Visit note: brain surgery navigation robot

The customer supplies surgical equipment and technicians to hospitals without a stereotactic department, and builds and repairs its own sets. It wants five brain surgery navigation robots a year. A robot at the head of the operating table holds a tool guide on the planned path, and the surgeon drills and inserts by hand. A cart carries screen, computer and tracking cameras.

The hospital's table stays. Its side rails are 25 x 10 mm, 524 mm over both, 8 mm clear of the top and open at the head end. The first rail spacer sits 120 mm in from the table's end.

Needs:
- Targets anywhere in 180 x 180 x 130 mm (across, along, high), with entry up to 60° from vertical toward either side.
- Any planned path to any other within 20 s.
- A 2 kg tool plus 30 N from the hand. With 30 N sideways, the guide may give 1 mm at most.
- Existing instruments, up to 3.9 mm thick, are set for an entry 190 mm from the target.
- The head holder takes 200 N, downward or along the table. Head and robot can be set together by hand, 60 mm in height and 15° in tilt.
- After a stop or power failure nothing may sink, and the patient must come free by hand, without tools. The system rides through five minutes without mains.
- Metal that touches the patient is kept 8 mm or more, through air and over surfaces, from earthed metal.
- The guide is sterile; the rest works under a drape and is wiped down.
- Supply 230 V, 750 W.
- Robot 65 kg at most, as two people lift it on. Cart 180 kg at most, through doors 900 mm wide and 2,100 mm high.

Technicians repair sets on site, so electronics must come out without stripping the robot.

The maker is a small precision machine shop. It will make no moulds or dies for five sets a year.

The designer's answer:

**What the loads come to**

The worst case has the arm fully out, 2 kg in the guide, 30 N of hand force and 200 N on the head. With estimated masses that is about 220 N m about the frame's tilt hinge, and about 240 N m at the rail clamps. Everything between skull and guide counts toward the 1 mm of give, so that path has to be short.

**Crossing the axes at the target**

An articulated arm with its shoulder at the table's end would have to reach some 500 mm. An error of 1 mrad there moves the target by 0.5 mm. I choose three linear stages that carry the crossing point of two rotary axes. The stages put that point on the target; the rotary axes then only choose the direction, and a small angular error about them hardly moves the target.

A floor stand would lose its registration whenever the table moved. Instead, robot and head ring share one frame on the table rails, and height and tilt move both together.

**Holding on to the table**

Two milled clamps slide on from the open rail ends through funnelled mouths. Each is 98 mm long and ends 10 mm short of the first spacer. A 6 mm stainless hook plate fits the 8 mm gap behind the rail. At 120 N m a side over 86 mm of straight slot, each end of a slot presses with about 1.4 kN.

Height and tilt use Tr16x2 screws. Their lead angle, atan(2 / (π x 15)) = 2.4°, locks itself, so the frame stays put with its locks open. The tilt screw acts about 0.3 m from the hinge and carries 220 / 0.3 = 730 N.

**Three stages that cannot sink**

Strokes are 200 mm across, 200 mm along and 150 mm high, on paired 15 mm rails. The vertical stage is the hardest case for the guides: about 100 N m over blocks 70 mm apart is 1.4 kN a pair, or 0.7 kN a block.

About 23 kg hangs on that stage, tool included; with the hand this is 256 N.
- A plain belt drive on a 20-tooth pulley would leave 256 N x 9.5 mm = 2.4 N m for the brake.
- A ball screw of 4 mm lead leaves 256 x 0.004 / 2π = 0.16 N m.

The screw has its own 0.32 N m brake, so a broken belt drops nothing; the motor's brake is a second one. The rated 600 N needs 0.42 N m at 90 % efficiency, and a 150 W motor gives about 0.48 N m at 3,000 rpm. The other two stages use a 2 mm lead and 100 W. At 20° of tilt the lengthwise stage needs about 80 N of its 300 N.

**Two hollow joints**

Any cable outside the arm would catch the drape. Both joints therefore use hollow strain wave reducers with frameless motors, around a tube of 12 mm bore for the 5 mm harness and the 3 mm Ethernet line.

- The horizontal axis carries about 20 N m of weight and 30 N x 0.33 m = 10 N m of hand force at the arm's tip. Motor and reducer give 0.55 x 120 x 0.7 = 46 N m against a rating of 40. Its brake holds 0.7 x 120 = 84 N m.
- The vertical axis needs about 20 N m when tilted, and gives 0.55 x 100 x 0.7 = 38.5 N m against a rating of 30. With the guide leaning 60°, the hand adds 30 N x 0.33 m x sin 60° = 8.6 N m. Its brake holds 0.7 x 100 = 70 N m.

The links are 60 x 32 mm aluminium. Away from their ends the cable way is only 13 mm deep, under a bonded lid, so the section stays nearly solid.

**A guide outside the drape**

A scanner on the arm's tip first records the face. A sterile adapter and the tool holder then take its place. Clamping drape film between arm and holder is simpler, but a 0.05 mm fold across dowels 64 mm apart tilts the seat by 0.8 mrad, about 0.25 mm at a target 327 mm below. So the drape's window seals on a ledge around the PPSU adapter, and no film lies in a seat. All the adapter's holes are blind.

The holder has two hardened bushes, 40 mm over both. The sleeve's head stands 10 mm above them, which puts tool entry at 190 mm. Its 4 mm bore takes tools to 3.9 mm; reducing tubes take thinner ones. Play of 0.05 mm in the 63 mm probe tube alone gives about 0.13 mm at the target.

**Freeing the head by hand**

The aluminium ring's foot is clamped against a phenolic laminate block. Ring and bracket each have their own blind holes in it, so no metal passes through, and 10 mm of air and surface lies between them.

A pull of 200 N along the table tips the ring over the lower edge of its foot. If the foot ended level with the bracket's seat, that would be 200 x 147 mm = 29.4 N m, with the screw 15.5 mm above the edge. A 36 mm star knob at 3 N m would clamp 1,875 N, and 1,875 x 15.5 mm = 29.1 N m does not hold. An 80 mm ratcheting lever pulled to 7 N m clamps 7 / (0.2 x 0.008) = 4,375 N, or 68 N m, 2.3 times the load. A light hand or a dry thread brings this to about 1.5. Both at once leave 1.5 x 1.5 / 2.3 = 1.0, and the head could tip.

Foot and block therefore reach 12 mm further down, in front of the bracket and level with its underside, where they take no vertical travel from the arm.
- Pulled off the block, the ring is held with 4,375 x 26 mm = 114 N m against 200 x 159 mm = 31.8 N m, 3.6 times.
- Pushed onto it, the ring tips over the block's top edge: 4,375 x 17 mm = 74 N m against 200 x 116 mm = 23.2 N m, 3.2 times.

A light hand on a dry thread still leaves 3.2 x 1.0 / 2.3 = 1.4. Two lands at the block's edges take the preload.

**A cart that carries the cameras**

A 10 mm steel base plate, about 35 kg, keeps the weight low. The boom is box section with three gas springs and friction washers. A level rod keeps the elbow upright. For transport the boom folds over its post onto a padded rest.

**Making five sets a year**

- Most of the robot's structural pieces are milled from 6061, with inside corners left round for the cutter and edge holes drilled in jigs.
- Covers with curved shapes are sintered nylon, painted, as there are no moulds.
- Strips and panels are cut sheet, folded or rolled where needed.
- The upper boom, 786 mm long, is too long for the mill and is grooved on the router.

Guides, screws, motors, reducers, brakes, encoders, cameras, power units and casters are bought.

**Power, cables and stops**

Mains passes an isolation transformer and a backup unit. A safety relay cuts the 48 V motor rail and the brake rail together. The motors have power only while a foot switch is held down. A key switch releases the brakes of both horizontal stages and the vertical rotary axis; the two axes that carry weight with the frame level stay braked. With the frame tilted by 20°, a freed arm would run downhill with 80 N along its stage and 20 N m about the vertical axis, unless someone held it first. A tilt switch on the crosswise stage's board takes over from that hand: more than 3° off level, it keeps the lengthwise stage and the vertical axis braked, and the crank winds the arm clear. At 3° only about 12 N and 3 N m are left. Five drive boards share one harness, which rolls in a loop past each stage.

**Building and repairing it**

Support, frame and column go together first, then head holder, beam, joints, links and scanner. Each linear stage is dowelled to its end plates, which keeps screw and rails in line. The boards of the crosswise and vertical stages come out on a hatch and a drawer, and those of the joints on trays behind their covers. The beam's board sits under its lane cover.

**Check against the brief**

- Target volume: met, 200 x 200 x 150 mm. Lengthwise it ends 45 mm beyond the ring's plane toward the feet, so the ring must sit low on the head.
- Entry angle: joint travel is ±100°. Clearance to ring and head at each target is to be tested.
- Change of path: 200° at 15°/s takes 13.3 s if the axes move together. Detours around the head are to be tested.
- Tool and hand load: met by the stages and the horizontal axis. Not shown for the vertical axis, which when tilted needs about 29 of its 30 N m on estimated masses. That load must be worked out from weighed parts, and a larger reducer fitted if it is over.
- Give at the guide: to be tested. The estimate is 0.75 mm at 30 N.
- Instruments: met, entry at 190 mm, tools to 3.9 mm.
- Head load: met, 3.2 times at full lever torque and 1.4 times with a light hand on a dry thread. Downward, two 5 mm dowels carry the 200 N at about 5 N/mm² of shear.
- Height and tilt: met, 75 mm and 20°.
- Stop and release: met for the brakes and the ring's lever, with the frame level and tilted. Full removal takes ten turns of the lever (12.5 mm of thread at 1.25 mm). A crank winds the stages without power or off level, but someone must open the drape to use it, and it is a tool. Whether head and ring get past a stopped arm without it has to be worked out for each pose.
- Mains failure: the backup unit is rated for ten minutes; to be tested under load.
- Isolation: missed between the moving arm and the ring; met where ring and guide are mounted, with 10 mm from ring to bracket and 11 mm from tool holder to link. A moving arm can come closer to the ring; that distance is to be tested. Where it can reach ring, pins or lever, the arm needs closed plastic covers, whose edges and screws lie at least 8 mm from any point of contact. They cost it clearance. Which faces they must cover, how thick they can be and what room they leave at the head has to be worked out.
- Sterility and wiping down: to be tested.
- Supply: to be tested. The computer takes 250 W, the logic supply gives 200 W, and the motors are allowed 192 W. That leaves 108 W for losses and for charging the backup unit. The motors' 4 A fuse passes more for a while, so the drives' current limits must be set to hold them there.
- Mass: robot about 55 kg, cart about 160 kg, both estimates to be weighed. With the hospital's 245 kg table the installation is 460 kg. Some 27 kg a person is still a heavy lift. So each set comes with a bought lift trolley, which carries the robot at rail height, and two people only steer it on. The robot is strapped down on it, with a padded block under the beam, as the arm hangs out in front of the frame. The trolley needs storing, and neither it nor the block is in the model yet.
- Doors: met, 765 mm wide with the casters swung out and 2,040 mm high when folded.
- Repair on site: met for the boards. Missed for the joints' encoder heads, which a ring glued to the cable tube locks in, and for the read heads under the carriages of all three stages, whose screws lie beneath the column, saddle or joint that each carries. Both mountings must be redesigned.

Two risks remain. Each hospital's rails must be checked for 120 N m a side, and the cart needs tipping tests with its boom stretched out sideways and to the rear, where the post stands nearest to the casters.

I haven't yet put the arm's covers into the model that follows. They hold up its release.

design.py (build123d, millimetres) builds the pieces and their assembly, and ends with product, the parts list, where each made piece names the folder of its shop programs. Part 1 of 7:

FILE: design.py
"""KYMERO stereotactic system: five-axis robot on the table rails, and its navigation cart."""

import functools
import math
from contextlib import contextmanager
from dataclasses import dataclass, replace

from build123d import *


# ---------------------------------------------------------------- Materials and finishes
ALU, SHEET_ALU, STEEL, NYLON = "aluminium 6061-T6", "aluminium 5052-H32", "mild steel S235", "PA12"
WHITE, SILVER, SLATE, DARK, BLACK = "#e6e6e4 paint", "#c9cacb paint", "#555b70 paint", "#26272a paint", "black plastic"

# ---------------------------------------------------------------- Threads: pitch, clearance hole, head, counterbore
METRIC = {3: (0.5, 3.4, 5.5, 6), 4: (0.7, 4.5, 7, 7.5), 5: (0.8, 5.5, 8.5, 9.5), 6: (1, 6.6, 10, 11), 8: (1.25, 9, 13, 14), 10: (1.5, 10.2, 16, 17), 12: (1.75, 13.5, 18, 19)}
HEADS = {"Cap": "ISO4762", "Button": "ISO7380", "Countersunk": "ISO10642", "Set": "ISO4026"}
DRILL_POINT, LEAD_IN, BORING_STOCK, SLIP, FLAT, DOWEL_FLOAT, EDGE_BREAK = 118, 0.5, 0.4, 0.03, 0.5, 0.5, 0.3
X, Y, Z, HERE, CUT = Vector(1, 0, 0), Vector(0, 1, 0), Vector(0, 0, 1), Location(), Mode.SUBTRACT


@dataclass(frozen=True)
class Screws:
    """A screw pattern. points lie on the face that the screws enter; the thread begins grip further on; heads are sunk so deep."""
    d: int
    length: int
    points: list
    way: Vector
    grip: float
    sunk: float = 0
    head: str = "Cap"

    def seen(self, at):
        return replace(self, points=[spot(at, p) for p in self.points], way=heading(at, self.way))

    @property
    def name(self):
        return f"{self.head} screw M{self.d}x{self.length}"


@dataclass(frozen=True)
class Dowels:
    """Pins across a joint. points lie on the joint's face; the pins are pressed into the piece behind it, and way points into the piece that slips onto them."""
    d: int
    length: int
    points: list
    way: Vector


def spot(at, point):
    return (at * Pos(point)).position


def heading(at, way):
    return spot(at, way) - at.position


def frame(origin, x, z):
    return Location(Plane(origin, x_dir=x, z_dir=z))


def facing(origin, z):
    return Location(Plane(origin, z_dir=z))


def polar(r, degrees):
    return r * math.cos(math.radians(degrees)), r * math.sin(math.radians(degrees))


def circle_of(count, pitch_circle, z, first=0):
    return [(*polar(pitch_circle / 2, first + 360 * k / count), z) for k in range(count)]


def both(size):
    return -size, size


# ---------------------------------------------------------------- The list of pieces, and the features that they are built from
CATALOGUE, SHAPES, FEATURES = {}, {}, {}
current = {}


def piece(name, **entry):
    """Enters a piece in the parts list. Its holes, threads and profiles are noted in FEATURES, for the programs; drilled=False gives it before drilling."""
    def enter(make):
        @functools.cache
        def build(drilled=True):
            current.update(drilled=drilled, notes=FEATURES.setdefault(name, {}))
            current["notes"].update(holes=[], threads=[], slots=[])
            return make()
        CATALOGUE[name], SHAPES[name], build.piece = entry, build, name
        return build
    return enter


def made(name, material, finish, **more):
    return piece(name, folder=name.lower().replace(" ", "_"), material=material, finish=finish, **more)


def bought(name, sold_as, finish="steel", grams=None, **more):
    return piece(name, bought=sold_as, finish=finish, **({"grams": grams} if grams else {}), **more)


def standard(name, sold_as, make, *sizes):
    """A bought piece that comes in many sizes."""
    if name not in SHAPES:
        bought(name, sold_as, "stainless steel")(functools.partial(make, *sizes))
    return SHAPES[name]()


def sketch_plane(axis, level, at):
    """Sketches across x are drawn in (y, z), across y in (x, z), across z in (x, y)."""
    base = {"x": Plane.YZ.offset(level), "y": Plane.XZ.offset(-level), "z": Plane.XY.offset(level)}[axis]
    return Plane(at * base.location)


def raise_sketch(sketch, axis, span, mode):
    extrude(sketch.sketch, amount=(span[1] - span[0]) * (-1 if axis == "y" else 1), mode=mode)


def rounded(corners):
    """A flat face through corners (u, v) or (u, v, radius)."""
    twice_area = sum(a[0] * b[1] - a[1] * b[0] for a, b in zip(corners, [*corners[1:], corners[0]]))
    face = Face(Wire.make_polygon([c[:2] for c in (corners if twice_area > 0 else corners[::-1])]))
    for u, v, *radius in corners:
        if radius and radius[0]:
            face = face.fillet_2d(radius[0], [face.vertices().sort_by_distance((u, v, 0))[0]])
    return face


def oblong(us, vs, r=0):
    return [(us[0], vs[0], r), (us[1], vs[0], r), (us[1], vs[1], r), (us[0], vs[1], r)]


def prism(axis, span, corners, mode=Mode.ADD, at=HERE):
    """Extrudes an outline along an axis."""
    with BuildSketch(sketch_plane(axis, span[0], at)) as sketch:
        add(rounded(corners))
    raise_sketch(sketch, axis, span, mode)


def block(xs, ys, zs, r=0, axis="z", mode=Mode.ADD, at=HERE):
    """A block or pocket whose edges along the axis are rounded."""
    span, us, vs = {"x": (xs, ys, zs), "y": (ys, xs, zs), "z": (zs, xs, ys)}[axis]
    prism(axis, span, oblong(us, vs, r), mode, at)


def boss(axis, span, d, centres=((0, 0),), mode=Mode.ADD, at=HERE, bore=0):
    """Round bosses, rings or recesses along an axis."""
    with BuildSketch(sketch_plane(axis, span[0], at)) as sketch:
        with Locations(*[c[:2] for c in centres]):
            Circle(d / 2)
            if bore:
                Circle(bore / 2, mode=CUT)
    raise_sketch(sketch, axis, span, mode)


def arc_slot(axis, span, radius, angles, width, at=HERE):
    with BuildSketch(sketch_plane(axis, span[0], at)) as sketch:
        SlotArc(Edge.make_three_point_arc(*[polar(radius, a) for a in (angles[0], sum(angles) / 2, angles[1])]), width)
    raise_sketch(sketch, axis, span, CUT)


def thickened(line, left, right):
    """The outline of a strip along a line of corners (u, v) or (u, v, radius of the line), so far to its left and right."""
    points, sides = [Vector(c[:2]) for c in line], ([], [])
    ways = [(b - a).normalized() for a, b in zip(points, points[1:])]
    for corner, point, before, after in zip(line, points, [ways[0], *ways], [*ways, ways[-1]]):
        mitre, turn = Z.cross(before + after) / (1 + before.dot(after)), math.copysign(1, before.cross(after).Z)
        for side, offset in zip(sides, (left, -right)):
            side.append((*tuple(point + mitre * offset)[:2], corner[2] - turn * offset if len(corner) > 2 else 0))
    return sides[0] + sides[1][::-1]


def channel(axis, span, line, width, mode=CUT):
    """A groove or a strip with round ends."""
    prism(axis, span, thickened(line, width / 2, width / 2), mode)
    boss(axis, span, width, [line[0], line[-1]], mode)


def folded(axis, span, line, thickness):
    """Sheet that is bent along one axis; line is one of its faces, and the metal lies to the left of it. Its cut edges are broken by hand."""
    current["notes"]["fold"] = dict(axis=axis, span=span, line=line, thickness=thickness)
    prism(axis, span, thickened(line, thickness, 0))
    across = lambda edge: abs(edge.length - thickness) < 0.01
    rim = faces().filter_by(lambda face: any(map(across, face.edges())))
    chamfer(rim.edges().filter_by(lambda edge: not across(edge)), EDGE_BREAK)


def turned(*corners):
    """Revolves a closed profile of corners (diameter, z) or (diameter, z, chamfer) about z."""
    points, profile = [Vector(c[0] / 2, c[1]) for c in corners], []
    for k, (corner, point) in enumerate(zip(corners, points)):
        profile += [point + (points[j % len(points)] - point).normalized() * corner[2] for j in (k - 1, k + 1)] if len(corner) > 2 else [point]
    current["notes"]["profile"] = [(p.X, p.Y) for p in profile]
    with BuildSketch(Plane.XZ) as sketch:
        add(rounded(current["notes"]["profile"]))
    revolve(sketch.sketch, Axis.Z)


def soften(part, way, radius):
    """Rounds the outer edges of the face that lies furthest that way."""
    fillet(part.faces().sort_by(Axis((0, 0, 0), way))[-1].outer_wire().edges(), radius)


def note_thread(male, d, point, way, length, pitch=None):
    start = Vector(point)
    current["notes"]["threads"].append({"male": male, "d": d, "pitch": pitch or METRIC[d][0], "from": tuple(start), "to": tuple(start + way * length)})


def drill(points, way, d, depth, blind=False, tap=None, tap_depth=0, pitch=None, counterbore=None, countersink=0, fit=None, at=HERE):
    """Holes from points on a face. fit: "ream" for pins, "bore" for a flat-bottomed seat with its lead-in."""
    points, way = [spot(at, p) for p in points], heading(at, way)
    current["notes"]["holes"] += [dict(at=tuple(p), way=tuple(way), d=d, depth=depth, blind=blind, tap=tap, tap_depth=tap_depth, pitch=pitch, counterbore=counterbore, countersink=countersink, fit=fit) for p in points]
    for p in points if tap else ():
        note_thread(False, tap, p, way, tap_depth, pitch)
    r, tip = d / 2, d / 2 / math.tan(math.radians(DRILL_POINT / 2)) * blind
    if not current["drilled"]:
        if fit != "bore":
            return
        wall = [(r - BORING_STOCK / 2, 0), (r - BORING_STOCK / 2, depth)]
    elif tap:
        wall = [(tap / 2, 0), (tap / 2, tap_depth)] + [(r, tap_depth), (r, depth)] * (depth > tap_depth)
    elif counterbore:
        wall = [(counterbore[0] / 2, 0), (counterbore[0] / 2, counterbore[1]), (r, counterbore[1]), (r, depth)]
    elif mouth := countersink / 2 or (r + LEAD_IN) * (fit == "bore"):
        wall = [(mouth, 0), (r, mouth - r), (r, depth)]
    else:
        wall = [(r, 0), (r, depth)]
    section = Face(Wire.make_polygon([(u, 0, v) for u, v in [(0, 0), *wall, (0, depth + tip)]]))
    with Locations(*[facing(p, way) for p in points]):
        add(Solid.revolve(section, 360, Axis.Z), mode=CUT)


def tapped(points, way, d, depth, through=False, pitch=None, at=HERE):
    pitch = pitch or METRIC[d][0]
    drill(points, way, round(d - pitch, 2), depth if through else depth + 2.5 * pitch, not through, d, depth, pitch, at=at)


def passes(screws, at=HERE, start=0, depth=None):
    """Clearance holes for a screw pattern, with the seats of its heads."""
    s = screws.seen(at)
    seat = {} if start else {"countersink": round(2.24 * s.d + 0.2, 1)} if s.head == "Countersunk" else {"counterbore": (METRIC[s.d][3], s.sunk)} if s.sunk else {}
    drill([p + s.way * start for p in s.points], s.way, METRIC[s.d][1], depth or s.grip - start, **seat)


def taps(screws, at=HERE, through=None):
    """The tapped holes of a screw pattern: blind, or through a wall of that thickness."""
    s = screws.seen(at)
    tapped([p + s.way * s.grip for p in s.points], s.way, s.d, through or math.ceil(s.length + s.sunk - s.grip + 2 * METRIC[s.d][0]), bool(through))


def holds(dowels, at=HERE):
    """The holes that dowels are pressed into."""
    drill(dowels.points, -dowels.way, dowels.d, dowels.length / 2 + 1, True, fit="ream", at=at)


def slips_on(dowels, at=HERE):
    drill(dowels.points, dowels.way, dowels.d + SLIP, dowels.length / 2 + 1, True, fit="ream", at=at)


def hole_and_slot(dowels, at=HERE):
    """For two dowels far apart: the first locates the piece, and the second only clocks it, in a slot that points at the first."""
    (first, second), width, depth = dowels.points, dowels.d + SLIP, dowels.length / 2 + 1
    slips_on(replace(dowels, points=[first]), at)
    mouth = at * frame(second, Vector(first) - second, dowels.way)
    current["notes"]["slots"].append(dict(ends=[tuple(spot(mouth, (x, 0, 0))) for x in both(DOWEL_FLOAT)], way=tuple(heading(mouth, Z)), width=width, depth=depth))
    if current["drilled"]:
        with BuildSketch(Plane(mouth)) as slot:
            SlotCenterToCenter(2 * DOWEL_FLOAT, width)
        extrude(slot.sketch, amount=depth, mode=CUT)


def stud(d, point, way, length, pitch=None):
    boss("z", (0, length), d, at=facing(point, way))
    note_thread(True, d, point, way, length, pitch)


def ring(outside, bore, z0, z1):
    with BuildPart() as part:
        boss("z", (z0, z1), outside, bore=bore)
    return part.part


def box(xs, ys, zs, r=0, axis="z", tapped_for=()):
    """A bought unit in a plain case."""
    with BuildPart() as part:
        block(xs, ys, zs, r, axis)
        for screws in tapped_for:
            taps(screws)
    return part.part


# ================================================================ SIZES
# Linear stages, in their own frame: x along the travel from the middle, y across
STAGE_HALF, STAGE_FRONT, WEB, FRONT_WALL, LANE_WALL, END_PLATE, CAP_DEPTH, SKIN = 57.5, 37.5, 10, 5, 10, 16, 30, 1.5
RAIL_WIDTH, RAIL_HEIGHT, RAIL_PITCH, RAIL_SHORT, Z_RAIL_SHORT = 15, 12.5, 60, 20, 7  # 15 mm profile rail, M4 at 60
BLOCK_LENGTH, BLOCK_WIDTH, BLOCK_TOP, BLOCK_HOLES, BLOCK_AT = 40, 34, 24, 26, 35
CARRIAGE_HALF, CARRIAGE_TOP, RIDGE, RIDGE_TOP, STRIP_HALF, STRIP_LAP = 55, 34, (41, 51), 40, 40, 9
SCREW_D, SCREW_HEIGHT, NUT_D, NUT_FACE, BUFFER_LENGTH, BUFFER_AT = 12, 13.5, 20, 2, 25, (-30, 29)
MOTOR_HEIGHT, MOTOR_SQUARE, MOTOR_PILOT, MOTOR_CIRCLE, MOTOR_SUNK = -31.5, 40, 30, 46, 10  # 40 mm servo flange
PULLEY_D, PULLEY_FACE, PULLEY_TEETH, BELT_WIDTH, BELT_TAKE_UP = 18.3, -20, 20, 9, 1  # HTD 3M
NIP, RETAINER, SCREW_BRAKE = 0.3, 3, (40, 14)  # the fixed bearing stands proud of its seat, so that the retainer clamps it
HARNESS_AT, DATA_BESIDE, CABLE_HOLE, BOARD_GAP, CLIP_REACH = (-8, 44.5), 4.2, 12, 4, 21.5  # contacts are threaded through the holes, and then pushed into their plugs
CABLE_HOLE_AT, SCREW_BRAKE_LEAD, LIP_HEIGHT = (HARNESS_AT[0] - 1.5, HARNESS_AT[1] + 0.5), (10, 33), 35
SWITCH_BODY, SWITCH_ASIDE, SWITCH_GAP, SWITCH_PAD, SWITCH_LEAD = (18, 6.8, 8), 14, 1.5, (11, 2), 45  # a limit switch stands on a pad, aside of the rail, and feels the end of a guide block
LIP_WALL, LIP_ROOM, LIP_KNEE, NOSE = 55, 19, 52.6, 22  # the wall steps back above LIP_ROOM, so that the lip hangs free between it and the carriage
LIP_FOLD = [(CARRIAGE_HALF + 45, 1), (CARRIAGE_HALF + NOSE, 45), (CARRIAGE_HALF + 15, 78), (CARRIAGE_HALF, 87)]  # degrees, so far from the carriage's middle
CRANK_HEX, CRANK_D, CRANK_HOLE, CRANK_SHANK, CRANK_THROW, CRANK_GRIP, CLIP_HEIGHT = (5, 6), 8, 12, 60, 60, 45, 8
HATCH_X, HATCH_Y, HATCH_RIM, DRAWER, DRAWER_X, DRAWER_Z, DRAWER_FACE = (-63, 33), (-98, -25), 3, 5, (-27, 90), (-34, -WEB), 2.5
BOARD_HALF, BOARD_HOLES, BOARD_THICK, BOARD_PEG, PEG_PAIR = (38, 27), (34, 23), 1.6, 4.6, 2.35
BOARD_PORTS = {"in": (-38, -10), "out": (-38, 10), "motor": (18, 27), "brake": (5, 27), "sense": (-15, 27)}


@dataclass(frozen=True)
class Stage:
    name: str
    stroke: int
    lead: int
    pose: int  # of the carriage, from mid-stroke
    gauge: float  # rails, to each side
    back: float  # rear face
    side: int  # that the harness and the scale run on
    motor: int  # length of its winding section
    board: Location

    @property
    def half(self):
        return self.stroke / 2 + CARRIAGE_HALF + BUFFER_LENGTH

    @property
    def rail_span(self):
        return RAIL_SHORT - self.half, self.half - (Z_RAIL_SHORT if self.name == "Z" else RAIL_SHORT)

    @property
    def drive_end(self):
        return Pos(-self.half, 0, 0)

    @property
    def idle_end(self):
        return Pos(self.half, 0, 0)


X_STAGE = Stage("X", 200, 2, 46, 125, -54.5, -1, 60, frame((-20, -55, BOARD_GAP), -X, Z))
Z_STAGE = Stage("Z", 150, 4, -40, 33, -54.5, 1, 72, frame((18, -19, -WEB - DRAWER - BOARD_GAP), -X, -Z))
Y_STAGE = Stage("Y", 200, 2, 10, 33, -77.5, -1, 60, frame((-20, 2, -WEB - BOARD_GAP), -X, -Z))

# Support and stage frame, about the tilt hinge
HINGE = Pos(325, 0, 718)
HEIGHT_RANGE, TILT_RANGE, HINGE_PIN = (-50, 25), 20, 12
TABLE_RAIL_Y, TABLE_RAIL_Z = (252, 262), (50, 75)  # 25 x 10 side rail of an operating table
CLAMP_X, CLAMP_OUT, CLAMP_Z, CLAMP_PAD, HOOK, RAIL_KNOB_AT, RAIL_LEVER_AT = (-15, 83), 282, (-82, 100), 6, 6, 20, 45
RAIL_PLAY, FUNNEL = (2, 0.5), (12, 3)  # beside and above the rail; length and rise of the slot's mouth
ARM_X, ARM_Z, ARM_Y, ARM_RADIUS = (23, 63), (-72, -12), (2, 267), 6
BODY_HALF, BODY_BOTTOM, BODY_REAR, FLANK_TOP, KEEPER = 63, -243, 125, -68, 8
SLIDE_THICK, SLIDE_HALF, SLIDE_HEAD, SLIDE_FOOT, SLIDE_TOP, SLIDE_STRIP, PLAY = 12, 48, 63.8, -346, 15, (12, 1), 0.15
SLIDE_ROOM = SLIDE_THICK + PLAY + SLIDE_STRIP[1]
LIFT_AT, LIFT_NUT_Z, LIFT_BRACKET, LIFT_LEAD, LIFT_PIN_Z, LIFT_LOCK_NUT = 66, -208, 28, 2, -11, 14.4
HEIGHT_LOCK_Z, TILT_LOCK_Z, LOCK_D, LOCK_THREAD, LOCK_STUD, LOCK_SHAFT, LOCK_KNOB, LOCK_PIN_AT = -118, -327, 18, (12, 1.5), 32, 135, (30, 72), 11
FRAME_FRONT, FRAME_SEAT, FRAME_TOP, FRAME_BOTTOM, FRAME_MID, FRAME_BAR, WALL_RADIUS = -145, -37, 20, -402, 116, 14, 3
FRAME_NEAR, FRAME_FAR, FRAME_BACK = FRAME_MID - X_STAGE.half, FRAME_MID + X_STAGE.half, FRAME_SEAT + WEB
TILT_AT, TILT_NUT_AT, TILT_THREAD, TILT_NUT = Pos(6, FRAME_MID, -306), 40, (14, 170), (30, 48)  # the trunnion; from it to the nut, and to both ends of the thread
TRUNNION_HALF, TRUNNION_PIN, FORK_CHEEK, FORK_BASE, TILT_BRACKET_HALF = (9, 20, 13), 10, 10, 7, 28
EAR_X, EAR_Z, INLET_AT, INLET_HALF, STATION_AT, STATION_WAY, CRANK_AT = 20, -56, (-104, -304), 33, (-80, -70), (-68, -85), (-112, -262)
RAIL_NOTCH, CARRIAGE_NOTCH, BAR_SETBACK = (-82, (244, 270)), (-31, 156), 6  # the first two clear the table's far rail when the frame is both raised and tilted
X_IN_FRAME = frame((FRAME_SEAT, FRAME_MID, -166), -Y, -X)
COLUMN_SEAT = Z_STAGE.half + END_PLATE / 2
Z_ON_X = frame((0, 0, RIDGE_TOP - Z_STAGE.back), Y, Z)
SADDLE_TOP, CHEEK, CHEEK_HALF, BEAM_RISE = 52.5, 10, 35, 20
Y_ON_Z = frame((BEAM_RISE, STAGE_FRONT - STAGE_HALF, SADDLE_TOP + END_PLATE + Y_STAGE.half), -Z, -Y)
LOOP_CLIPS = {"X": frame((20, -190, -6), X, Z), "Z": frame((20, STAGE_HALF - LANE_WALL, -47.5), X, -Y), "Y": frame((5, LANE_WALL - STAGE_HALF, -60), X, Y)}  # at the fixed end of each cable loop
X_HARNESS_AT, X_MOTOR_WAY, X_STRIPS = (34, -149.5), (-112, -27.5), ((-141, 154), (-221, -173))

# Rotary modules, in their own frame: z along the axis
CARRIER_Z, FLANGE_D, FLANGE_THICK, PILOT_D, TUBE_D, TUBE_END = (-25, -9), 70, 16, 26, 14, -110
GEAR_D, GEAR_BACK, GEAR_CIRCLE, STATOR_D, STATOR_Z, MOTOR_CASE, MOTOR_BACK, REAR_FACE = 90, -43, 83, 60, (-74, -56), 74, -78, -87
SHAFT_BORE, SHAFT_END, SHAFT_BACK, TUBE_BUSH, ROTOR_SEAT, ROTOR_BEARING, GLUE_GAP, PRESS = 15, 18, -103, (16, 10), 24, (20, 32, 7), 0.04, 0.02  # 6804
TRAY_X, TRAY_HALF, BOARD_IN_MODULE = (47, 55), 35, frame((55, 0, -66), Z, X)
R1_RATIO, R2_RATIO, SWING, OVERRUN, STOP_PIN, STOP_PIN_AT, MOTOR_LEAD_AT = 100, 120, 100, 3, (10, 15), 40, (29, -45)
R1_ON_Y, R1_CARRIER_HALF, R1_PLATE_Y, HOOD_HALF, HOOD_FRONT, HOOD_Z = frame((0, 76, 96), X, Y), 73, (46, 56), 77, -52, (-138, -106, -7)
R2_HALF, R2_CORNER, R2_Z, COVER_WALL, R2_DROP, R2_HARNESS_AT = (90, 52), 38, (-154, -142, -118, -9.5), 3, 38, 93  # the axis lies in the upper end of its housing
R2_HOUSING = Pos(R2_DROP, 0, 0)
COVER_POSTS = {"Cover post": (R2_DROP + 71, CARRIER_Z[0], 120), "Short cover post": (R2_DROP - 71, REAR_FACE, 60)}  # where each stands, and its length

# Links and scanner, about the point where both rotary axes and the guide meet
R1_BELOW, R2_BEHIND, LINK_HALF, LINK_THICK, LINK_EDGE, HUB_RECESS, HUB_FLOOR, CUTTER_PILOT = 273, 236, 30, 32, 4, 56, 8, 3
R1_IN_ARM, R2_IN_ARM = Pos(0, 0, -R1_BELOW), frame((-R2_BEHIND, 0, 0), -Z, X)
LOWER_HUB, LOWER_LEG, LOWER_BEND, LOWER_ROOT, TONGUE = 100, (-256, -224), 80, -54, (-128.5, -82)
UPPER_HUB, UPPER_HUB_FACE, UPPER_LEG, UPPER_ROOT, GUSSET, TIP_Z, TIP_END, CONNECTOR_AT = 80, -208, (-232, -200), 90, 55, (305, 327), -104, -191
LID, LID_WIDTH, LID_GAP, CABLE_WAY, WAY_FLOOR, WAY_LANE = 2, 17, 0.2, 9, 17, 20  # the cables run just under the lid, so that the links keep a solid section
LOWER_WAY = [(-66, -257), (-238, -257, 92), (-238, -138)]
UPPER_WAY = [(-222, 40), (-222, 56, 40), (-216, 84, 40), (-216, 281, 20), (CONNECTOR_AT, 311)]
LOWER_DIPS = [[LOWER_WAY[0], (-100, LOWER_WAY[0][1])], [(LOWER_WAY[-1][0], -163), LOWER_WAY[-1]]]  # where the way reaches the link's middle
UPPER_DIPS = [[*UPPER_WAY[:3], (UPPER_WAY[2][0], 92)], [(UPPER_WAY[3][0], 238), *UPPER_WAY[3:]]]
STOP_SPOTS = [(*polar((LINK_HALF + STOP_PIN[0] / 2) / math.sin(math.radians(180 - SWING - OVERRUN - STOP_PIN_AT)), a), CARRIER_Z[1]) for a in both(STOP_PIN_AT)]
SCANNER_X, SCANNER_Z, SPINE_HALF, SCANNER_HALF, SHELL_WALL, SCANNER_POST = (-208, -6), (333, 503), 11, 46, 2.5, (-100, -68)
LASER_TILT, HAND_SCREW_AT, TIP_DOWELS, DETECTOR_AT, PROJECTOR_AT = 6, -128, (-176, -112), (CONNECTOR_AT, 16), -53
LASER, CAMERA_AT, BUTTON_Z = Rot(0, -LASER_TILT, 0), (-84, 25.5), (364, 389)
MARKER_D, MARKER_LENGTH, MARKER_LAMP, CELL_HOLDER, CELL_AT = 35, 40, (18, 22), (15, 16), 9.5

# Tool holder, which takes the scanner's place on the upper link; its guide lies on the z axis, and tools enter it 190 from the target as on a stereotactic arc
GUIDE_BORE, GUIDE_BUSH, GUIDE_Z, GUIDE_FRONT, GUIDE_HALF, GUIDE_FOOT, COLLAR, GUIDE_SLEEVE, DRILL_SLEEVE, SLEEVE_BORE, TUBE_HEAD = 10, (15, 12), (140, 180), 18, 16, 22, 10, 60, 130, 4, 7
ADAPTER_X, ADAPTER_HALF, ADAPTER_TOP, DRAPE_LEDGE, DRAPE_ROOM, HOLDER_SCREW_AT = (-210, -100), 35, TIP_Z[1] + 28, (10, 12), 7, -155  # the ledge's width and thickness
THREAD_INSERT, MAGNET = (12, 1.5, 14), (10, 10)  # outer thread, its pitch, and length

# Head holder, about the tilt hinge
RING_AT, RING_D, RING_BORE, RING_HALF, RING_LUG, HOLDER_SEAT, HOLDER_HALF, HOLDER_THICK = Pos(-325, 0, 211), 260, 232, 11, (22, 140), 64, 30, 12
INSULATOR_X, CREEPAGE = (RING_HALF, 55), 10  # behind the ring; air and creepage path from the ring to the bracket
SEAT_LAND, SEAT_RELIEF = 6, 0.5  # the ring's foot bears on a land at the top and one at the bottom of the insulator's front
PIN_ANGLES, PIN_TIPS, PIN_LENGTH, RING_LEVER = (55, 125, 230, 310), (76, 76, 86, 86), 56, 80

# Cart, about the middle of its footprint; its front looks toward -y
CART = Pos(-1150, 1360, 0) * Rot(0, 0, -52)
CART_HALF, CART_CORNER, PANEL, OPENING, PANEL_Z = (325, 350), 80, 2, 210, (196, 971)
BASE_Z, DECK_Z, WORKTOP_TOP, UPRIGHT, SHELF_Z, SHELF_HALF = (168, 178), (972, 984), 1024, 25, (440, 690), 190
CASTER_AT, CASTER_D, CASTER_TRAIL = (275, 300), 125, 45
DOOR_Z, FASCIA_Z, DOOR_PIVOT, DOOR_SWING = (472, 850), 890, (-202, -344), 111
HANDLE_D, HANDLE_HALF, HANDLE_FRONT, HANDLE_REAR, HANDLE_KINK, HANDLE_DROP, HANDLE_BEND, RIVET_FLANGE = 30, 360, -425, 300, -30, 5, 90, 1
TRAY_Z, CONSOLE_HALF, CONSOLE_Y, CONSOLE_TOP, MONITOR_Y, MONITOR_Z, MONITOR_HALF = (1044, 1050), 250, (-125, -35), 1130, (-125, -80), (1147, 1490), 320
POST_Y, POST_HALF, POST_WALL, POST_TOP = 105, (60, 50), 10, 1502

# Boom: swivels have z along their pin, 0 on the fixed face; links have x along the tube, 0 at the first pivot
SWIVEL_LENGTH, SWIVEL_PIN, SWIVEL_BUSH, SWIVEL_GAP, SWIVEL_STOP, SWIVEL_PILOT, WAVE_HEIGHT, KNUCKLE_D = 50, 32, (36, 20), 2, 26, 10, 3, 68
BOOM_WALL, BOOM_LIP, FORK_SLOT, BOOM_PIN, WASHER, SPRING_END, SPRING_VALVE, SPRING_EYE, SLEEVE_D = 4, 22, 26, 10, 2, (260, -10), 238, (18, 10), 16
LOWER_BOOM, LOWER_RISE, LOWER_LENGTH, ELBOW_RUN, ELBOW_RISE, ROD_AT, ROD_SECTION = (100, 70), 37, 415, 394, 338, polar(20, 97), (25, 18)
UPPER_BOOM, UPPER_FALL, UPPER_LENGTH, PAN_AT, HEAD_DIP = (80, 90), 35, 742, (170, -28), 22
SHOULDER_AT, ELBOW_AT, BOOM_TURN = (31, 78), (82, 55), -105
BOOM_RANGES = {"post swivel": (-90, 90), "shoulder": (-8, 20), "elbow swivel": (-100, 100), "elbow pitch": (0, 50), "head tilt": (-50, 0), "head pan": (-45, 45)}
GAS_SPRINGS = {"Shoulder": (2500, polar(20, -110)), "Elbow": (2400, polar(30, -58)), "Wrist": (350, polar(30, -115))}  # newtons, and the pin in the knuckle
SEAM, SEAM_INSET, SHOULDER_HOOD = (2, 0.5), 20, (48, 35, 18)  # a seam's width and depth; the hood's flat front, the degrees that it curls, and its cheeks
LOWER_SEAM, UPPER_SEAM = [(SEAM_INSET, 8), (LOWER_LENGTH - SEAM_INSET, 8)], [(SEAM_INSET, 28), (230, 28, 40), (270, 13, 40), (UPPER_LENGTH - 2 * SEAM_INSET, 13)]
TRACKER_DEPTH, TRACKER_HALF, TRACKER_HEIGHT, WINDOW_AT, BAR_X, HUB_Y = 120, 325, 50, 270, (-117, -97), (45, 150)
TRACKER_IN_PAN = Pos(62, 0, -26) * Rot(0, HEAD_DIP, 0) * Pos(TRACKER_DEPTH, 0, 0)

# ================================================================ SCREW PATTERNS
# The screws of stages, modules and boom are set with medium thread locker
BLOCK_SPOTS = [(a, side * BLOCK_HOLES / 2) for a in both(BLOCK_AT) for side in both(1)]
NUT_SCREWS = Screws(4, 16, [(NUT_FACE + 6, y, SCREW_HEIGHT) for y in both(14.5)], -X, 6)
RIDGE_SPOTS = [(x, y) for x in both(47) for y in both(sum(RIDGE) / 2)]
RETAINER_SCREWS = Screws(3, 10, [(NIP + RETAINER, y, SCREW_HEIGHT) for y in both(16.5)], -X, NIP + RETAINER)
SCREW_BRAKE_SCREWS = Screws(3, 25, [(x + SCREW_BRAKE[1], y, z) for x, y, z in RETAINER_SCREWS.points], -X, RETAINER_SCREWS.grip + SCREW_BRAKE[1])
MOTOR_SCREWS = Screws(4, 12, [(-END_PLATE, y, MOTOR_HEIGHT + z) for y, z, _ in circle_of(2, MOTOR_CIRCLE, 0, 45)], X, END_PLATE - MOTOR_SUNK)
BOARD_SCREWS = Screws(3, 10, [(x, y, BOARD_THICK) for x in both(BOARD_HOLES[0]) for y in both(BOARD_HOLES[1])], -Z, BOARD_THICK + BOARD_GAP)
SADDLE_SCREWS = Screws(5, 16, [(x, y, SADDLE_TOP) for x, y in RIDGE_SPOTS], -Z, SADDLE_TOP - RIDGE_TOP, 6)
CHEEK_SCREWS = [Screws(5, 16, [(BEAM_RISE + x, side * (STAGE_HALF + CHEEK), SADDLE_TOP + 7) for x in both(15)], Y * -side, CHEEK, 5) for side in both(1)]
COLUMN_SCREWS = Screws(5, 20, [(x, side * COLUMN_SEAT, BLOCK_TOP) for x, side in ((-35, -1), (35, -1), (-22, 1), (35, 1))], Z, RIDGE_TOP - BLOCK_TOP, 6)
X_STRIP_SCREWS = Screws(3, 8, [(s * x, y, STAGE_FRONT) for s in both(1) for x, y in ((172, 100), (172, -15 - 70 * (s < 0)), (150, -212))], -Z, SKIN, head="Button")
HATCH_SCREWS = Screws(4, 10, [(x, y, -WEB - HATCH_RIM) for x in (HATCH_X[0] + 5, HATCH_X[1] - 5) for y in (HATCH_Y[0] - 6, HATCH_Y[1] + 6)], Z, HATCH_RIM, head="Button")
DRAWER_SCREWS = Screws(3, 8, [(x, -STAGE_HALF, sum(DRAWER_Z) / 2) for x in (DRAWER_X[0] - 6, DRAWER_X[1] + 6)], Y, DRAWER_FACE, head="Button")
MOTOR_COVER_SCREWS = Screws(3, 10, [(x, y, -WEB - 3) for x in (-165, -85) for y in both(39.5)], Z, 3)
RIDGE_DOWELS = Dowels(4, 12, [(side * 22, side * sum(RIDGE) / 2, RIDGE_TOP) for side in both(1)], Z)
COLUMN_DOWELS = Dowels(4, 12, [(side * 26, side * COLUMN_SEAT, RIDGE_TOP) for side in both(1)], Z)
BEAM_DOWELS = Dowels(4, 12, [(BEAM_RISE + x, 15, SADDLE_TOP) for x in both(40)], Z)


def end_dowels(s, end):
    """They put the bearings of a ball screw in line with its rails."""
    spots = [(y, -WEB / 2) for y in (81, -179)] if s is X_STAGE else [(y, -20) for y in both(STAGE_HALF - LANE_WALL / 2)]
    return Dowels(4, 12, [(end * s.half, y, z) for y, z in spots], X * end)


def rail_screws(s, side):
    spots = [s.pose + RAIL_PITCH * k for k in range(-6, 7)]
    return Screws(4, 16, [(x, side * s.gauge, RAIL_HEIGHT) for x in spots if s.rail_span[0] + 5 < x < s.rail_span[1] - 5], -Z, RAIL_HEIGHT, 5.3)


def block_screws(s):
    """The outer screws of a narrow carriage start in its ridges."""
    spots = [(x, side * s.gauge + y) for side in both(1) for x, y in BLOCK_SPOTS]
    tops = [RIDGE_TOP if RIDGE[0] < abs(y) < RIDGE[1] else CARRIAGE_TOP for _, y in spots]
    return [Screws(4, 10, [(*p, top) for p, t in zip(spots, tops) if t == top], -Z, top - BLOCK_TOP, top - BLOCK_TOP - 5) for top in sorted(set(tops))]


def head_screws(s, side):
    top = CARRIAGE_TOP if s is X_STAGE else RIDGE_TOP
    return Screws(3, 10, [(x, side * (s.gauge + 13), top) for x in (2, 10)], -Z, top - BLOCK_TOP, top - BLOCK_TOP - 5)


def switch_spots(s):
    x = s.stroke / 2 + BLOCK_AT + BLOCK_LENGTH / 2 + SWITCH_GAP + SWITCH_BODY[0] / 2
    return [(end * x, -s.gauge + SWITCH_ASIDE if s is X_STAGE else -s.side * (s.gauge + SWITCH_ASIDE), SWITCH_PAD[1]) for end in both(1)]


def switch_leads(s):
    """Where the leads leave the switches for the lane."""
    return [(x - math.copysign(5, x), math.copysign(SWITCH_LEAD, y), z) for x, y, z in switch_spots(s)]


def switch_screws(s):
    return Screws(3, 16, [(x + math.copysign(4, x), y, z + SWITCH_BODY[2]) for x, y, z in switch_spots(s)], -Z, SWITCH_BODY[2])


def bed_screws(s, end):
    spots = [(side * y, z) for side in both(1) for y, z in ((27 if s is Z_STAGE else 35, -WEB / 2), (STAGE_HALF - LANE_WALL / 2, s.back + 10))]
    return Screws(4, 20, [(end * (s.half + END_PLATE), y, z) for y, z in spots], X * -end, END_PLATE, 5)


def cap_screws(s):
    return Screws(3, 35, [(-END_PLATE - CAP_DEPTH, y, z) for y in both(STAGE_HALF - 8) for z in (STAGE_FRONT - 8, s.back + 22)], X, CAP_DEPTH, 3)


def strip_screws(s, end):
    return Screws(3, 8, [(end * (s.half + STRIP_LAP / 2), y, STAGE_FRONT) for y in both(22)], -Z, SKIN, head="Button")


def lane_screws(s):
    return Screws(3, 8, [(x, y, s.back) for x in (*both(s.half - 35), 0) for y in both(STAGE_HALF - LANE_WALL / 2)], Z, SKIN, head="Button")


def wall_screws(side):
    back = [(FRAME_SEAT + WEB / 2, z) for z in (-20, -110, -240, -385)]
    bars = [(x, z) for x in (FRAME_FRONT + 18, FRAME_SEAT - 22) for z in (FRAME_TOP - FRAME_BAR / 2 - 1.5, FRAME_BOTTOM + FRAME_BAR / 2 + 1.5)]
    return [Screws(5, 20, [(x, FRAME_MID + side * (X_STAGE.half + END_PLATE), z) for x, z in spots], Y * -side, END_PLATE, 6) for spots in (back, bars[::2], bars[1::2])]


def arm_screws(side):
    return Screws(8, 30, [(sum(ARM_X) / 2, side * (CLAMP_OUT + CLAMP_PAD), sum(ARM_Z) / 2 + z) for z in both(15)], Y * -side, CLAMP_OUT + CLAMP_PAD - ARM_Y[1], 8)


def hook_screws(side):
    return Screws(6, 20, [(x, side * (TABLE_RAIL_Y[0] - HOOK), 87) for x in (CLAMP_X[0] + 20, CLAMP_X[1] - 20)], Y * side, HOOK, head="Countersunk")


def keeper_screws(side):
    return Screws(5, 14, [(-SLIDE_ROOM - KEEPER, side * (BODY_HALF + SLIDE_HALF) / 2, (BODY_BOTTOM + FLANK_TOP) / 2 + z) for z in (-70, 0, 70)], X, KEEPER, 5)


ARM_CAP_SCREWS = Screws(5, 20, [(x, y, ARM_Z[1] + 10) for x in (ARM_X[0] - 4.5, ARM_X[1] + 8) for y in both(45)], -Z, 10.2)
LIFT_SCREWS = Screws(6, 25, [(-SLIDE_THICK, y, SLIDE_FOOT + LIFT_BRACKET / 2) for y in both(13)], X, 2 * SLIDE_THICK, 8)
EAR_SCREWS = Screws(6, 16, [(FRAME_SEAT, -FRAME_NEAR + END_PLATE / 2, z) for z in (-4, -22)], X, WEB, 6)
INLET_SCREWS = Screws(3, 8, [(INLET_AT[0] + x, FRAME_NEAR - END_PLATE, INLET_AT[1] + z) for x in both(28) for z in both(28)], Y, 2, head="Button")
SOCKETS = {"Bus socket": (-12, -12), "Network socket": (-12, 12), "Panel socket": (12, -12), "Stop socket": (12, 12)}  # about the middle of the robot's inlet, and of the cart's outlet
INLET_SOCKETS = {name: (INLET_AT[0] + x, INLET_AT[1] + z) for name, (x, z) in SOCKETS.items()}
STATION_SCREWS = Screws(4, 16, [(STATION_AT[0] + x, FRAME_FAR, STATION_AT[1]) for x in both(18)], Y, END_PLATE, 6)
TILT_FORK_SCREWS = Screws(8, 16, [(FRAME_BACK + FORK_BASE, FRAME_MID + y, TILT_AT.position.Z) for y in both(42)], -X, FORK_BASE)
TILT_BRACKET_SCREWS = Screws(8, 30, [(3 * SLIDE_THICK, 38, TILT_AT.position.Z + z) for z in both(17)], -X, 2 * SLIDE_THICK, 8)
HOLDER_SCREWS = Screws(6, 16, [(x, y, FRAME_TOP - FRAME_BAR) for x in (-132, -108) for y in both(18)], Z, FRAME_BAR, 7)
RING_SEAT = HOLDER_SEAT - RING_AT.position.Z
INSULATOR_Z = (RING_SEAT - HOLDER_THICK, -RING_BORE / 2)  # as high as the ring's foot, which ends level with the bracket's underside
RING_SCREW_Z = RING_SEAT + 14  # leaves 8 mm of laminate between its insert and the bracket
INSULATOR_SCREWS = Screws(6, 25, [(38, y, RING_SEAT - HOLDER_THICK) for y in both(21)], Z, HOLDER_THICK, 7)  # tightened to 4 N m
INSULATOR_DOWELS, RING_DOWELS = Dowels(4, 12, [(48, y, RING_SEAT) for y in both(10)], Z), Dowels(5, 16, [(RING_HALF, y, RING_SCREW_Z) for y in both(21)], X)

FLANGE_SCREWS = Screws(3, 16, circle_of(12, 61, 0, 15), -Z, FLANGE_THICK, 6)
GEAR_SCREWS = Screws(3, 30, circle_of(6, GEAR_CIRCLE, GEAR_BACK - 7, 30), Z, 7 + CARRIER_Z[0] - GEAR_BACK)
REAR_SCREWS = Screws(3, 16, circle_of(3, 67, REAR_FACE), Z, MOTOR_BACK - REAR_FACE)
BRAKE_SCREWS = Screws(3, 25, circle_of(3, 48, -106), Z, 106 + REAR_FACE)
TRAY_SCREWS = Screws(3, 20, [(sum(TRAY_X) / 2, y, CARRIER_Z[1]) for y in both(31)], -Z, CARRIER_Z[1] - CARRIER_Z[0], 3.5)
HUB_SCREWS, HUB_DOWEL_AT = Screws(4, 16, circle_of(6, 46, HUB_FLOOR, 30), -Z, HUB_FLOOR), 23
R1_PLATE_SCREWS = Screws(5, 16, [(x, R1_PLATE_Y[1], sum(CARRIER_Z) / 2) for x in (-62, -30, 30, 62)], -Y, 10, 5)
R1_DOWELS = Dowels(4, 12, [(x, R1_PLATE_Y[0], sum(CARRIER_Z) / 2) for x in both(54)], Y)
R1_RIDGE_SCREWS = Screws(5, 16, [(x, y, RIDGE_TOP + 10) for x, y in RIDGE_SPOTS], -Z, 10, 5)
HOOD_SCREWS = Screws(3, 8, [(x, y, HOOD_Z[2]) for x in both(65) for y in (-38, 18)], -Z, 2, head="Button")
PAN_SCREWS = Screws(3, 10, [(x, sum(R1_PLATE_Y) / 2, HOOD_Z[0]) for x in both(64)], Z, COVER_WALL, head="Button")
END_CAP_SCREWS = [Screws(4, 12, [(x, 0, R2_Z[0])], Z, foot - length - R2_Z[0], 4.5) for x, foot, length in COVER_POSTS.values()]
TONGUE_SCREWS = Screws(5, 35, [(LOWER_LEG[1], y, z) for y in both(15.5) for z in (-114, -90)], -X, LOWER_LEG[1] + R2_BEHIND - CARRIER_Z[1], head="Countersunk")
TONGUE_DOWELS = Dowels(6, 20, [(CARRIER_Z[1] - R2_BEHIND, y, -102) for y in both(16)], -X)
HUB_CAP_SCREWS = Screws(3, 8, circle_of(3, 68, LID), -Z, LID, head="Button")
LOWER_CAP_AT, UPPER_CAP_AT = Pos(0, 0, LINK_THICK - R1_BELOW), frame((UPPER_HUB_FACE, 0, 0), -Z, X)
SHELL_SCREWS = Screws(3, 35, [(x, SPINE_HALF + 8, z) for x, z in ((-176, 344), (-106, 344), (-176, 493), (-56, 493))], -Y, 2 * SPINE_HALF + 8)
CAMERA_SCREWS = [Screws(3, 35, [(CAMERA_AT[0] + side * x, side * (SPINE_HALF + 29), z) for x, z in ((-9, 372), (9, 400))], Y * -side, 29) for side in both(1)]
CONTROLLER_SCREWS = Screws(3, 16, [(SCANNER_X[0], 0, z) for z in (412, 430)], X, 10, head="Countersunk")
ADAPTER_DOWELS = Dowels(5, 16, [(-186, -16, ADAPTER_TOP), (-120, 16, ADAPTER_TOP)], -Z)
MARKER_SPOTS = {"scanner": (CAMERA_AT[0], SPINE_HALF, 436), "link": (-181, LINK_HALF, 301), "holder": (-68, -GUIDE_HALF, 270), "patient": (-248, HOLDER_HALF, 65)}  # each is clear of its neighbours, however it ends up clocked

SIDE_UPRIGHTS = [(x, y) for x in both(CART_HALF[0] - PANEL - UPRIGHT / 2) for y in both(128)]
REAR_UPRIGHTS = [(x, CART_HALF[1] - PANEL - UPRIGHT / 2) for x in both(220)]
DOOR_UPRIGHTS = [(x, PANEL + UPRIGHT / 2 - CART_HALF[1]) for x in both(OPENING + UPRIGHT / 2)]
PANEL_HOLES, DOOR_HOLES, DOOR_HOLE_Y, RIB_AT = (222, 945), (230, 430, 486, 502, 820, 836), -329.5, 230
FOOT_SCREWS = Screws(8, 25, [(x, y, BASE_Z[0]) for x, y in SIDE_UPRIGHTS + REAR_UPRIGHTS + DOOR_UPRIGHTS], Z, BASE_Z[1] - BASE_Z[0], head="Button")
DECK_SCREWS = Screws(6, 25, [(x, y, DECK_Z[1]) for x, y, _ in FOOT_SCREWS.points], -Z, DECK_Z[1] - DECK_Z[0], head="Button")
SIDE_PANEL_SCREWS = Screws(4, 10, [(CART_HALF[0], y, z) for y in both(128) for z in PANEL_HOLES], -X, PANEL, head="Button")
REAR_PANEL_SCREWS = Screws(4, 10, [(x, CART_HALF[1], z) for x, _ in REAR_UPRIGHTS for z in PANEL_HOLES], -Y, PANEL, head="Button")
SHELF_SCREWS = [Screws(4, 10, [(side * (CART_HALF[0] - 2 * PANEL - UPRIGHT), y, 18) for y in both(128)], X * side, PANEL, head="Button") for side in both(1)]
KICK_SCREWS = [Screws(4, 10, [(side * (OPENING - PANEL), DOOR_HOLE_Y, z) for z in DOOR_HOLES[:2]], X * side, PANEL, head="Button") for side in both(1)]
PIVOT_SCREWS = [Screws(4, 10, [(2.5 - OPENING, DOOR_HOLE_Y, z) for z in zs], -X, 2.5, head="Button") for zs in (DOOR_HOLES[2:4], DOOR_HOLES[4:])]
CATCH_SCREWS = Screws(4, 20, [(OPENING - 12, DOOR_HOLE_Y, z) for z in DOOR_HOLES[4:]], X, 12, head="Button")
FASCIA_SCREWS = Screws(4, 10, [(x, -308, DECK_Z[0] - PANEL) for x in both(165)], Z, PANEL, head="Button")
WORKTOP_SCREWS = Screws(5, 25, [(x, y, DECK_Z[0]) for x in both(RIB_AT) for y in both(215)], Z, DECK_Z[1] - DECK_Z[0], head="Button")
HANDLE_SCREWS = Screws(5, 20, [(x, y, DECK_Z[0]) for x in both(HANDLE_HALF) for y in (45, 265)], Z, DECK_Z[1] - DECK_Z[0], head="Button")
TRAY_POSTS = [(x, y, WORKTOP_TOP) for x in both(RIB_AT) for y in (-260, 10)]
KEYBOARD_SCREWS = Screws(5, 14, [(x, y, TRAY_Z[1]) for x, y, _ in TRAY_POSTS], -Z, TRAY_Z[1] - TRAY_Z[0], head="Countersunk")
CONSOLE_SCREWS = Screws(4, 16, [(x, y, TRAY_Z[0]) for x in both(CONSOLE_HALF - 9) for y in (CONSOLE_Y[0] + 14, CONSOLE_Y[1] - 14)], Z, TRAY_Z[1] - TRAY_Z[0], head="Button")
POST_SPOTS = [(x, POST_Y + y) for x in both(POST_HALF[0] - POST_WALL / 2) for y in both(POST_HALF[1] - 12)]
POST_SCREWS = Screws(6, 25, [(x, y, DECK_Z[0]) for x, y in POST_SPOTS], Z, DECK_Z[1] - DECK_Z[0])
POST_CAP_SCREWS = Screws(6, 55, [(x, y, POST_TOP + SWIVEL_LENGTH) for x, y in POST_SPOTS], -Z, SWIVEL_LENGTH, 7)
VESA_SCREWS = Screws(4, 12, [(x, MONITOR_Y[1] + 4, sum(MONITOR_Z) / 2 + z) for x in both(50) for z in both(50)], -Y, 4, head="Button")  # VESA 100
MONITOR_ARM_SCREWS = Screws(6, 16, [(x, POST_Y - POST_HALF[1] - 6, sum(MONITOR_Z) / 2 + z) for x in both(32) for z in both(36)], Y, 6)
REST_SCREWS = Screws(4, 25, [(x, POST_Y - POST_HALF[1] - 15, 1526) for x in both(25)], Y, 15)

FLOOR_LOCK_SCREWS = Screws(6, 25, [(x, y, BASE_Z[1]) for x in (30, 130) for y in (-310, -230)], -Z, BASE_Z[1] - BASE_Z[0])
FAN_AT, MAINS_AT, OUTLET_AT, WIRE_WAY = (0, 860), (-130, 280), (130, 280), (150, -80)
FAN_SCREWS = Screws(4, 12, [(FAN_AT[0] + x, CART_HALF[1], FAN_AT[1] + z) for x in both(52.5) for z in both(52.5)], -Y, PANEL, head="Button")
KNUCKLE_CAP_SCREWS = Screws(3, 8, [(12, y, 112) for y in both(24)], -Z, LID, head="Button")
BAR_SCREWS = Screws(6, 30, [(BAR_X[1], y, 4) for y in both(20)], -X, BAR_X[1] - BAR_X[0], 6)
TRACKER_CAMERA_SCREWS = Screws(4, 25, [(BAR_X[0], y, z) for y in both(WINDOW_AT) for z in both(18)], X, BAR_X[1] - BAR_X[0], 4)
HUB_BOX_SCREWS = Screws(4, 25, [(BAR_X[0], y, 0) for y in (85, 135)], X, BAR_X[1] - BAR_X[0], 4)
GRIP_AT, GRIP_WASHER = -160, 1.2
GRIP_SCREWS = Screws(5, 40, [(sum(BAR_X) / 2, y, -56 - GRIP_WASHER) for y in both(13)], Z, 26 + GRIP_WASHER)
LUG = 2
EARTH_SCREW = Screws(5, 12, [(x, 250, BASE_Z[1] + LUG) for x in (-100, -160)], -Z, LUG, head="Button")
DECK_EARTH_SCREW = Screws(5, 12, [(-120, 270, DECK_Z[0] - LUG)], Z, LUG, head="Button")
PANEL_EARTH_SCREW = Screws(5, 12, [(-80, CART_HALF[1], 260)], -Y, PANEL, head="Button")
SHELF_EARTH_SCREW = Screws(5, 12, [(-160, 168, 0)], Z, PANEL, head="Button")
FRAME_EARTH_SCREW = Screws(5, 12, [(162, -188, LUG)], -Z, LUG, head="Button")  # on the robot's back plate
PEDAL, PEDAL_SOCKET_AT, HOLSTER_Z, HOLSTER_WALL, HOLSTER_BACK = (80, 34, 130), (OUTLET_AT[0], 340), (540, 630), 3, 8
HOLSTER_SCREWS = Screws(3, 8, [(x, CART_HALF[1] - PANEL, z) for x in both(30) for z in (HOLSTER_Z[0] + 15, HOLSTER_Z[1] - 12)], Y, PANEL, head="Button")
DECK_WAYS = {"Grommet": (14, [WIRE_WAY, (100, -285)]), "Post grommet": (40, [(0, POST_Y - 7)])}
MONITOR_WAY, SLEEVE_REST = (25, 1220), (70, -176)
HOLDER_REST = Pos(-20, TIP_END - SHELF_HALF + 2, SHELF_Z[1] + PANEL - TIP_Z[1]) * Rot(0, 0, -90)  # behind the door, over the shelf's edge

# Units in the cart: name, what is sold, size, place, floor that it stands on, grams
CART_UNITS = [("Transformer", "medical isolation transformer 230 V 1 kVA, potted", (200, 200, 100), (-130, 60), BASE_Z, 9000),
              ("Battery", "backup power unit 230 V 800 W with battery, ten minutes", (170, 260, 130), (130, 30), BASE_Z, 9500),
              ("Computer", "workstation 230 V 250 W, with three network ports, one with power over Ethernet", (400, 300, 130), (0, 0), (SHELF_Z[0], SHELF_Z[0] + PANEL), 7500),
              ("Motor supply", "medical power supply 48 V 300 W", (105, 220, 65), (-205, 20), (SHELF_Z[1], SHELF_Z[1] + PANEL), 1500),
              ("Logic supply", "medical power supply 24 V 200 W", (95, 200, 45), (-75, 30), (SHELF_Z[1], SHELF_Z[1] + PANEL), 800),
              ("Motion controller", "motion controller 24 V, CAN bus", (120, 160, 50), (60, 50), (SHELF_Z[1], SHELF_Z[1] + PANEL), 600),
              ("Safety relay", "safety relay 24 V, two-channel stop and enabling inputs, with 48 V 16 A contactors and a 24 V 4 A output", (70, 110, 100), (200, 75), (SHELF_Z[1], SHELF_Z[1] + PANEL), 550),
              ("Fuse block", "fuse block with seven fuses: 48 V 4 A; 24 V 3.15 A, 2.5 A, 2 A, 1.6 A and twice 0.5 A", (80, 40, 55), (180, -165), (SHELF_Z[1], SHELF_Z[1] + PANEL), 90)]


def unit_screws(size, place, floor):
    grip = floor[1] - floor[0]
    return Screws(4, grip + 6, [(place[0] + side * (size[0] / 2 - 15), place[1] + side * (size[1] / 2 - 15), floor[0]) for side in both(1)], Z, grip, head="Button")


def skirt_screws(sx, sy):
    return Screws(4, 12, [(sx * x, sy * y, BASE_Z[1] + 4) for x, y in ((305, 60), (305, 225), (120, 330))], -Z, 4, head="Button")


def tracker_screws(side):
    return Screws(4, 10, [(-TRACKER_DEPTH, side * y, 0) for y in (110, 205)], X, 3, head="Button")


# ================================================================ SUPPORT
def rail_clamp(side):
    across = lambda a, b: sorted((side * a, side * b))
    outside, low, high, mouth, rise = TABLE_RAIL_Y[1] + RAIL_PLAY[0], TABLE_RAIL_Z[0], TABLE_RAIL_Z[1] + RAIL_PLAY[1], CLAMP_X[1] - FUNNEL[0], FUNNEL[1]
    with BuildPart() as part:
        block(CLAMP_X, across(TABLE_RAIL_Y[0], CLAMP_OUT), CLAMP_Z, 12, "y")
        block((-99, 99), across(0, TABLE_RAIL_Y[1]), (-99, 28), mode=CUT)
        prism("y", across(0, outside), [(-99, low), (mouth, low), (CLAMP_X[1], low - rise), (99, low - rise), (99, high + rise), (CLAMP_X[1], high + rise), (mouth, high), (-99, high)], CUT)  # its mouth is a funnel
        block((ARM_X[0] - PLAY, ARM_X[1] + PLAY), across(0, ARM_Y[1]), (ARM_Z[0] - PLAY, ARM_Z[1] + PLAY), ARM_RADIUS, "y", CUT)
        block((CLAMP_X[0] + 14, CLAMP_X[1] - 8), across(CLAMP_OUT, CLAMP_OUT + CLAMP_PAD), ARM_Z, 8, "y")
        passes(arm_screws(side))
        taps(hook_screws(side))
        tapped([(RAIL_KNOB_AT, side * CLAMP_OUT, sum(TABLE_RAIL_Z) / 2)], Y * -side, 8, CLAMP_OUT - outside, True)
        tapped([(RAIL_LEVER_AT, side * sum(TABLE_RAIL_Y) / 2, CLAMP_Z[1])], -Z, 6, CLAMP_Z[1] - high, True)
    return part.part


@made("Near clamp", ALU, SILVER)
def make_near_clamp():
    return rail_clamp(-1)


@made("Far clamp", ALU, SILVER)
def make_far_clamp():
    return rail_clamp(1)


@made("Hook plate", "stainless steel 304", "stainless steel")
def make_hook_plate():  # reaches behind the table rail, and its bevelled ends lead the rail in
    (rear, front), face, (run, rise) = CLAMP_X, TABLE_RAIL_Y[0], FUNNEL
    with BuildPart() as part:
        prism("z", (TABLE_RAIL_Z[1] - 7, CLAMP_Z[1] - 4), [(rear, face - HOOK), (front, face - HOOK), (front, face - rise), (front - run, face), (rear + run, face), (rear, face - rise)])
        passes(hook_screws(1))
    return part.part


@bought("Rail knob", "knurled knob 36 mm with M8 x 26 stud, stainless", "stainless steel", 120)
def make_rail_knob():
    with BuildPart() as part:
        turned((0, 26), (18, 26), (18, 32), (36, 32, 2), (36, 52, 4), (0, 52))
        stud(8, (0, 0, 0), Z, 26)
    return part.part


RATCHET_LEVER = "ratcheting clamping lever M6 x 28, 92 mm, stainless"  # lifted, the handle swings back without the screw, so that it needs only the half turn away from the table


@bought("Rail lever", RATCHET_LEVER, "stainless steel", 70)
def make_rail_lever():
    with BuildPart() as part:
        boss("z", (30, 39), 18)
        prism("y", both(7), [(0, 33), (84, 33), (88, 25, 2), (98, 25, 3), (98, 39, 6), (0, 39)])
        boss("z", (30, 34), 13, mode=CUT)
        boss("z", (34, 39), 7, mode=CUT)
    return part.part


@bought("Rail lever screw", RATCHET_LEVER, "stainless steel", 20)
def make_rail_lever_screw():
    with BuildPart() as part:
        turned((0, 28), (13, 28), (13, 34), (7, 34), (7, 39, 0.5), (0, 39))
        stud(6, (0, 0, 0), Z, 28)
    return part.part


@made("Side arm", ALU, "aluminium")
def make_side_arm():
    with BuildPart() as part:
        block(ARM_X, ARM_Y, ARM_Z, ARM_RADIUS, "y")
        taps(arm_screws(1))
    return part.part


@made("Crossbody", ALU, SILVER)
def make_crossbody():
    top = ARM_Z[1] - 0.2  # the arms stand proud, so that the cap clamps them
    with BuildPart() as part:
        block((-SLIDE_ROOM, BODY_REAR), both(BODY_HALF), (BODY_BOTTOM, top))
        block((-99, SLIDE_ROOM), both(SLIDE_HALF + PLAY), (-300, 0), mode=CUT)
        block((-99, SLIDE_ROOM), both(99), (FLANK_TOP, 0), mode=CUT)
        block((ARM_X[0], ARM_X[1] + PLAY), both(99), (ARM_Z[0], 0), mode=CUT)
        block((ARM_X[1] + 17, 199), both(99), (ARM_Z[0] - 8, 0), mode=CUT)
        block((LIFT_AT - 22, 199), both(BODY_HALF - 7), (LIFT_NUT_Z, ARM_Z[0] - 16), 14, "x", CUT)  # room for the lift screw
        drill([(LIFT_AT, 0, BODY_BOTTOM)], Z, 26, LIFT_NUT_Z - BODY_BOTTOM + 0.5, fit="bore")
        tapped([(0, -BODY_HALF, HEIGHT_LOCK_Z)], Y, LOCK_THREAD[0], BODY_HALF - SLIDE_HALF - PLAY, True, LOCK_THREAD[1])
        for screws in (keeper_screws(-1), keeper_screws(1), ARM_CAP_SCREWS):
            taps(screws)
    return part.part


@made("Arm cap", ALU, "aluminium")
def make_arm_cap():
    with BuildPart() as part:
        block((SLIDE_ROOM + 0.5, ARM_X[1] + 17), both(BODY_HALF), (ARM_Z[1], ARM_Z[1] + 10), 4)
        passes(ARM_CAP_SCREWS)
    return part.part


@made("Slide keeper", ALU, "aluminium")
def make_slide_keeper():
    with BuildPart() as part:
        block((-SLIDE_ROOM - KEEPER, -SLIDE_ROOM), (SLIDE_HALF - SLIDE_STRIP[0] - 1, BODY_HALF), (BODY_BOTTOM, FLANK_TOP), 3, "x")
        passes(keeper_screws(1))
    return part.part


@bought("Slide strip", "PTFE-bronze bearing strip 12 x 175 x 1, self-adhesive", "bronze", 14)
def make_slide_strip():
    return box((0, SLIDE_STRIP[1]), both(SLIDE_STRIP[0] / 2), (BODY_BOTTOM, FLANK_TOP))
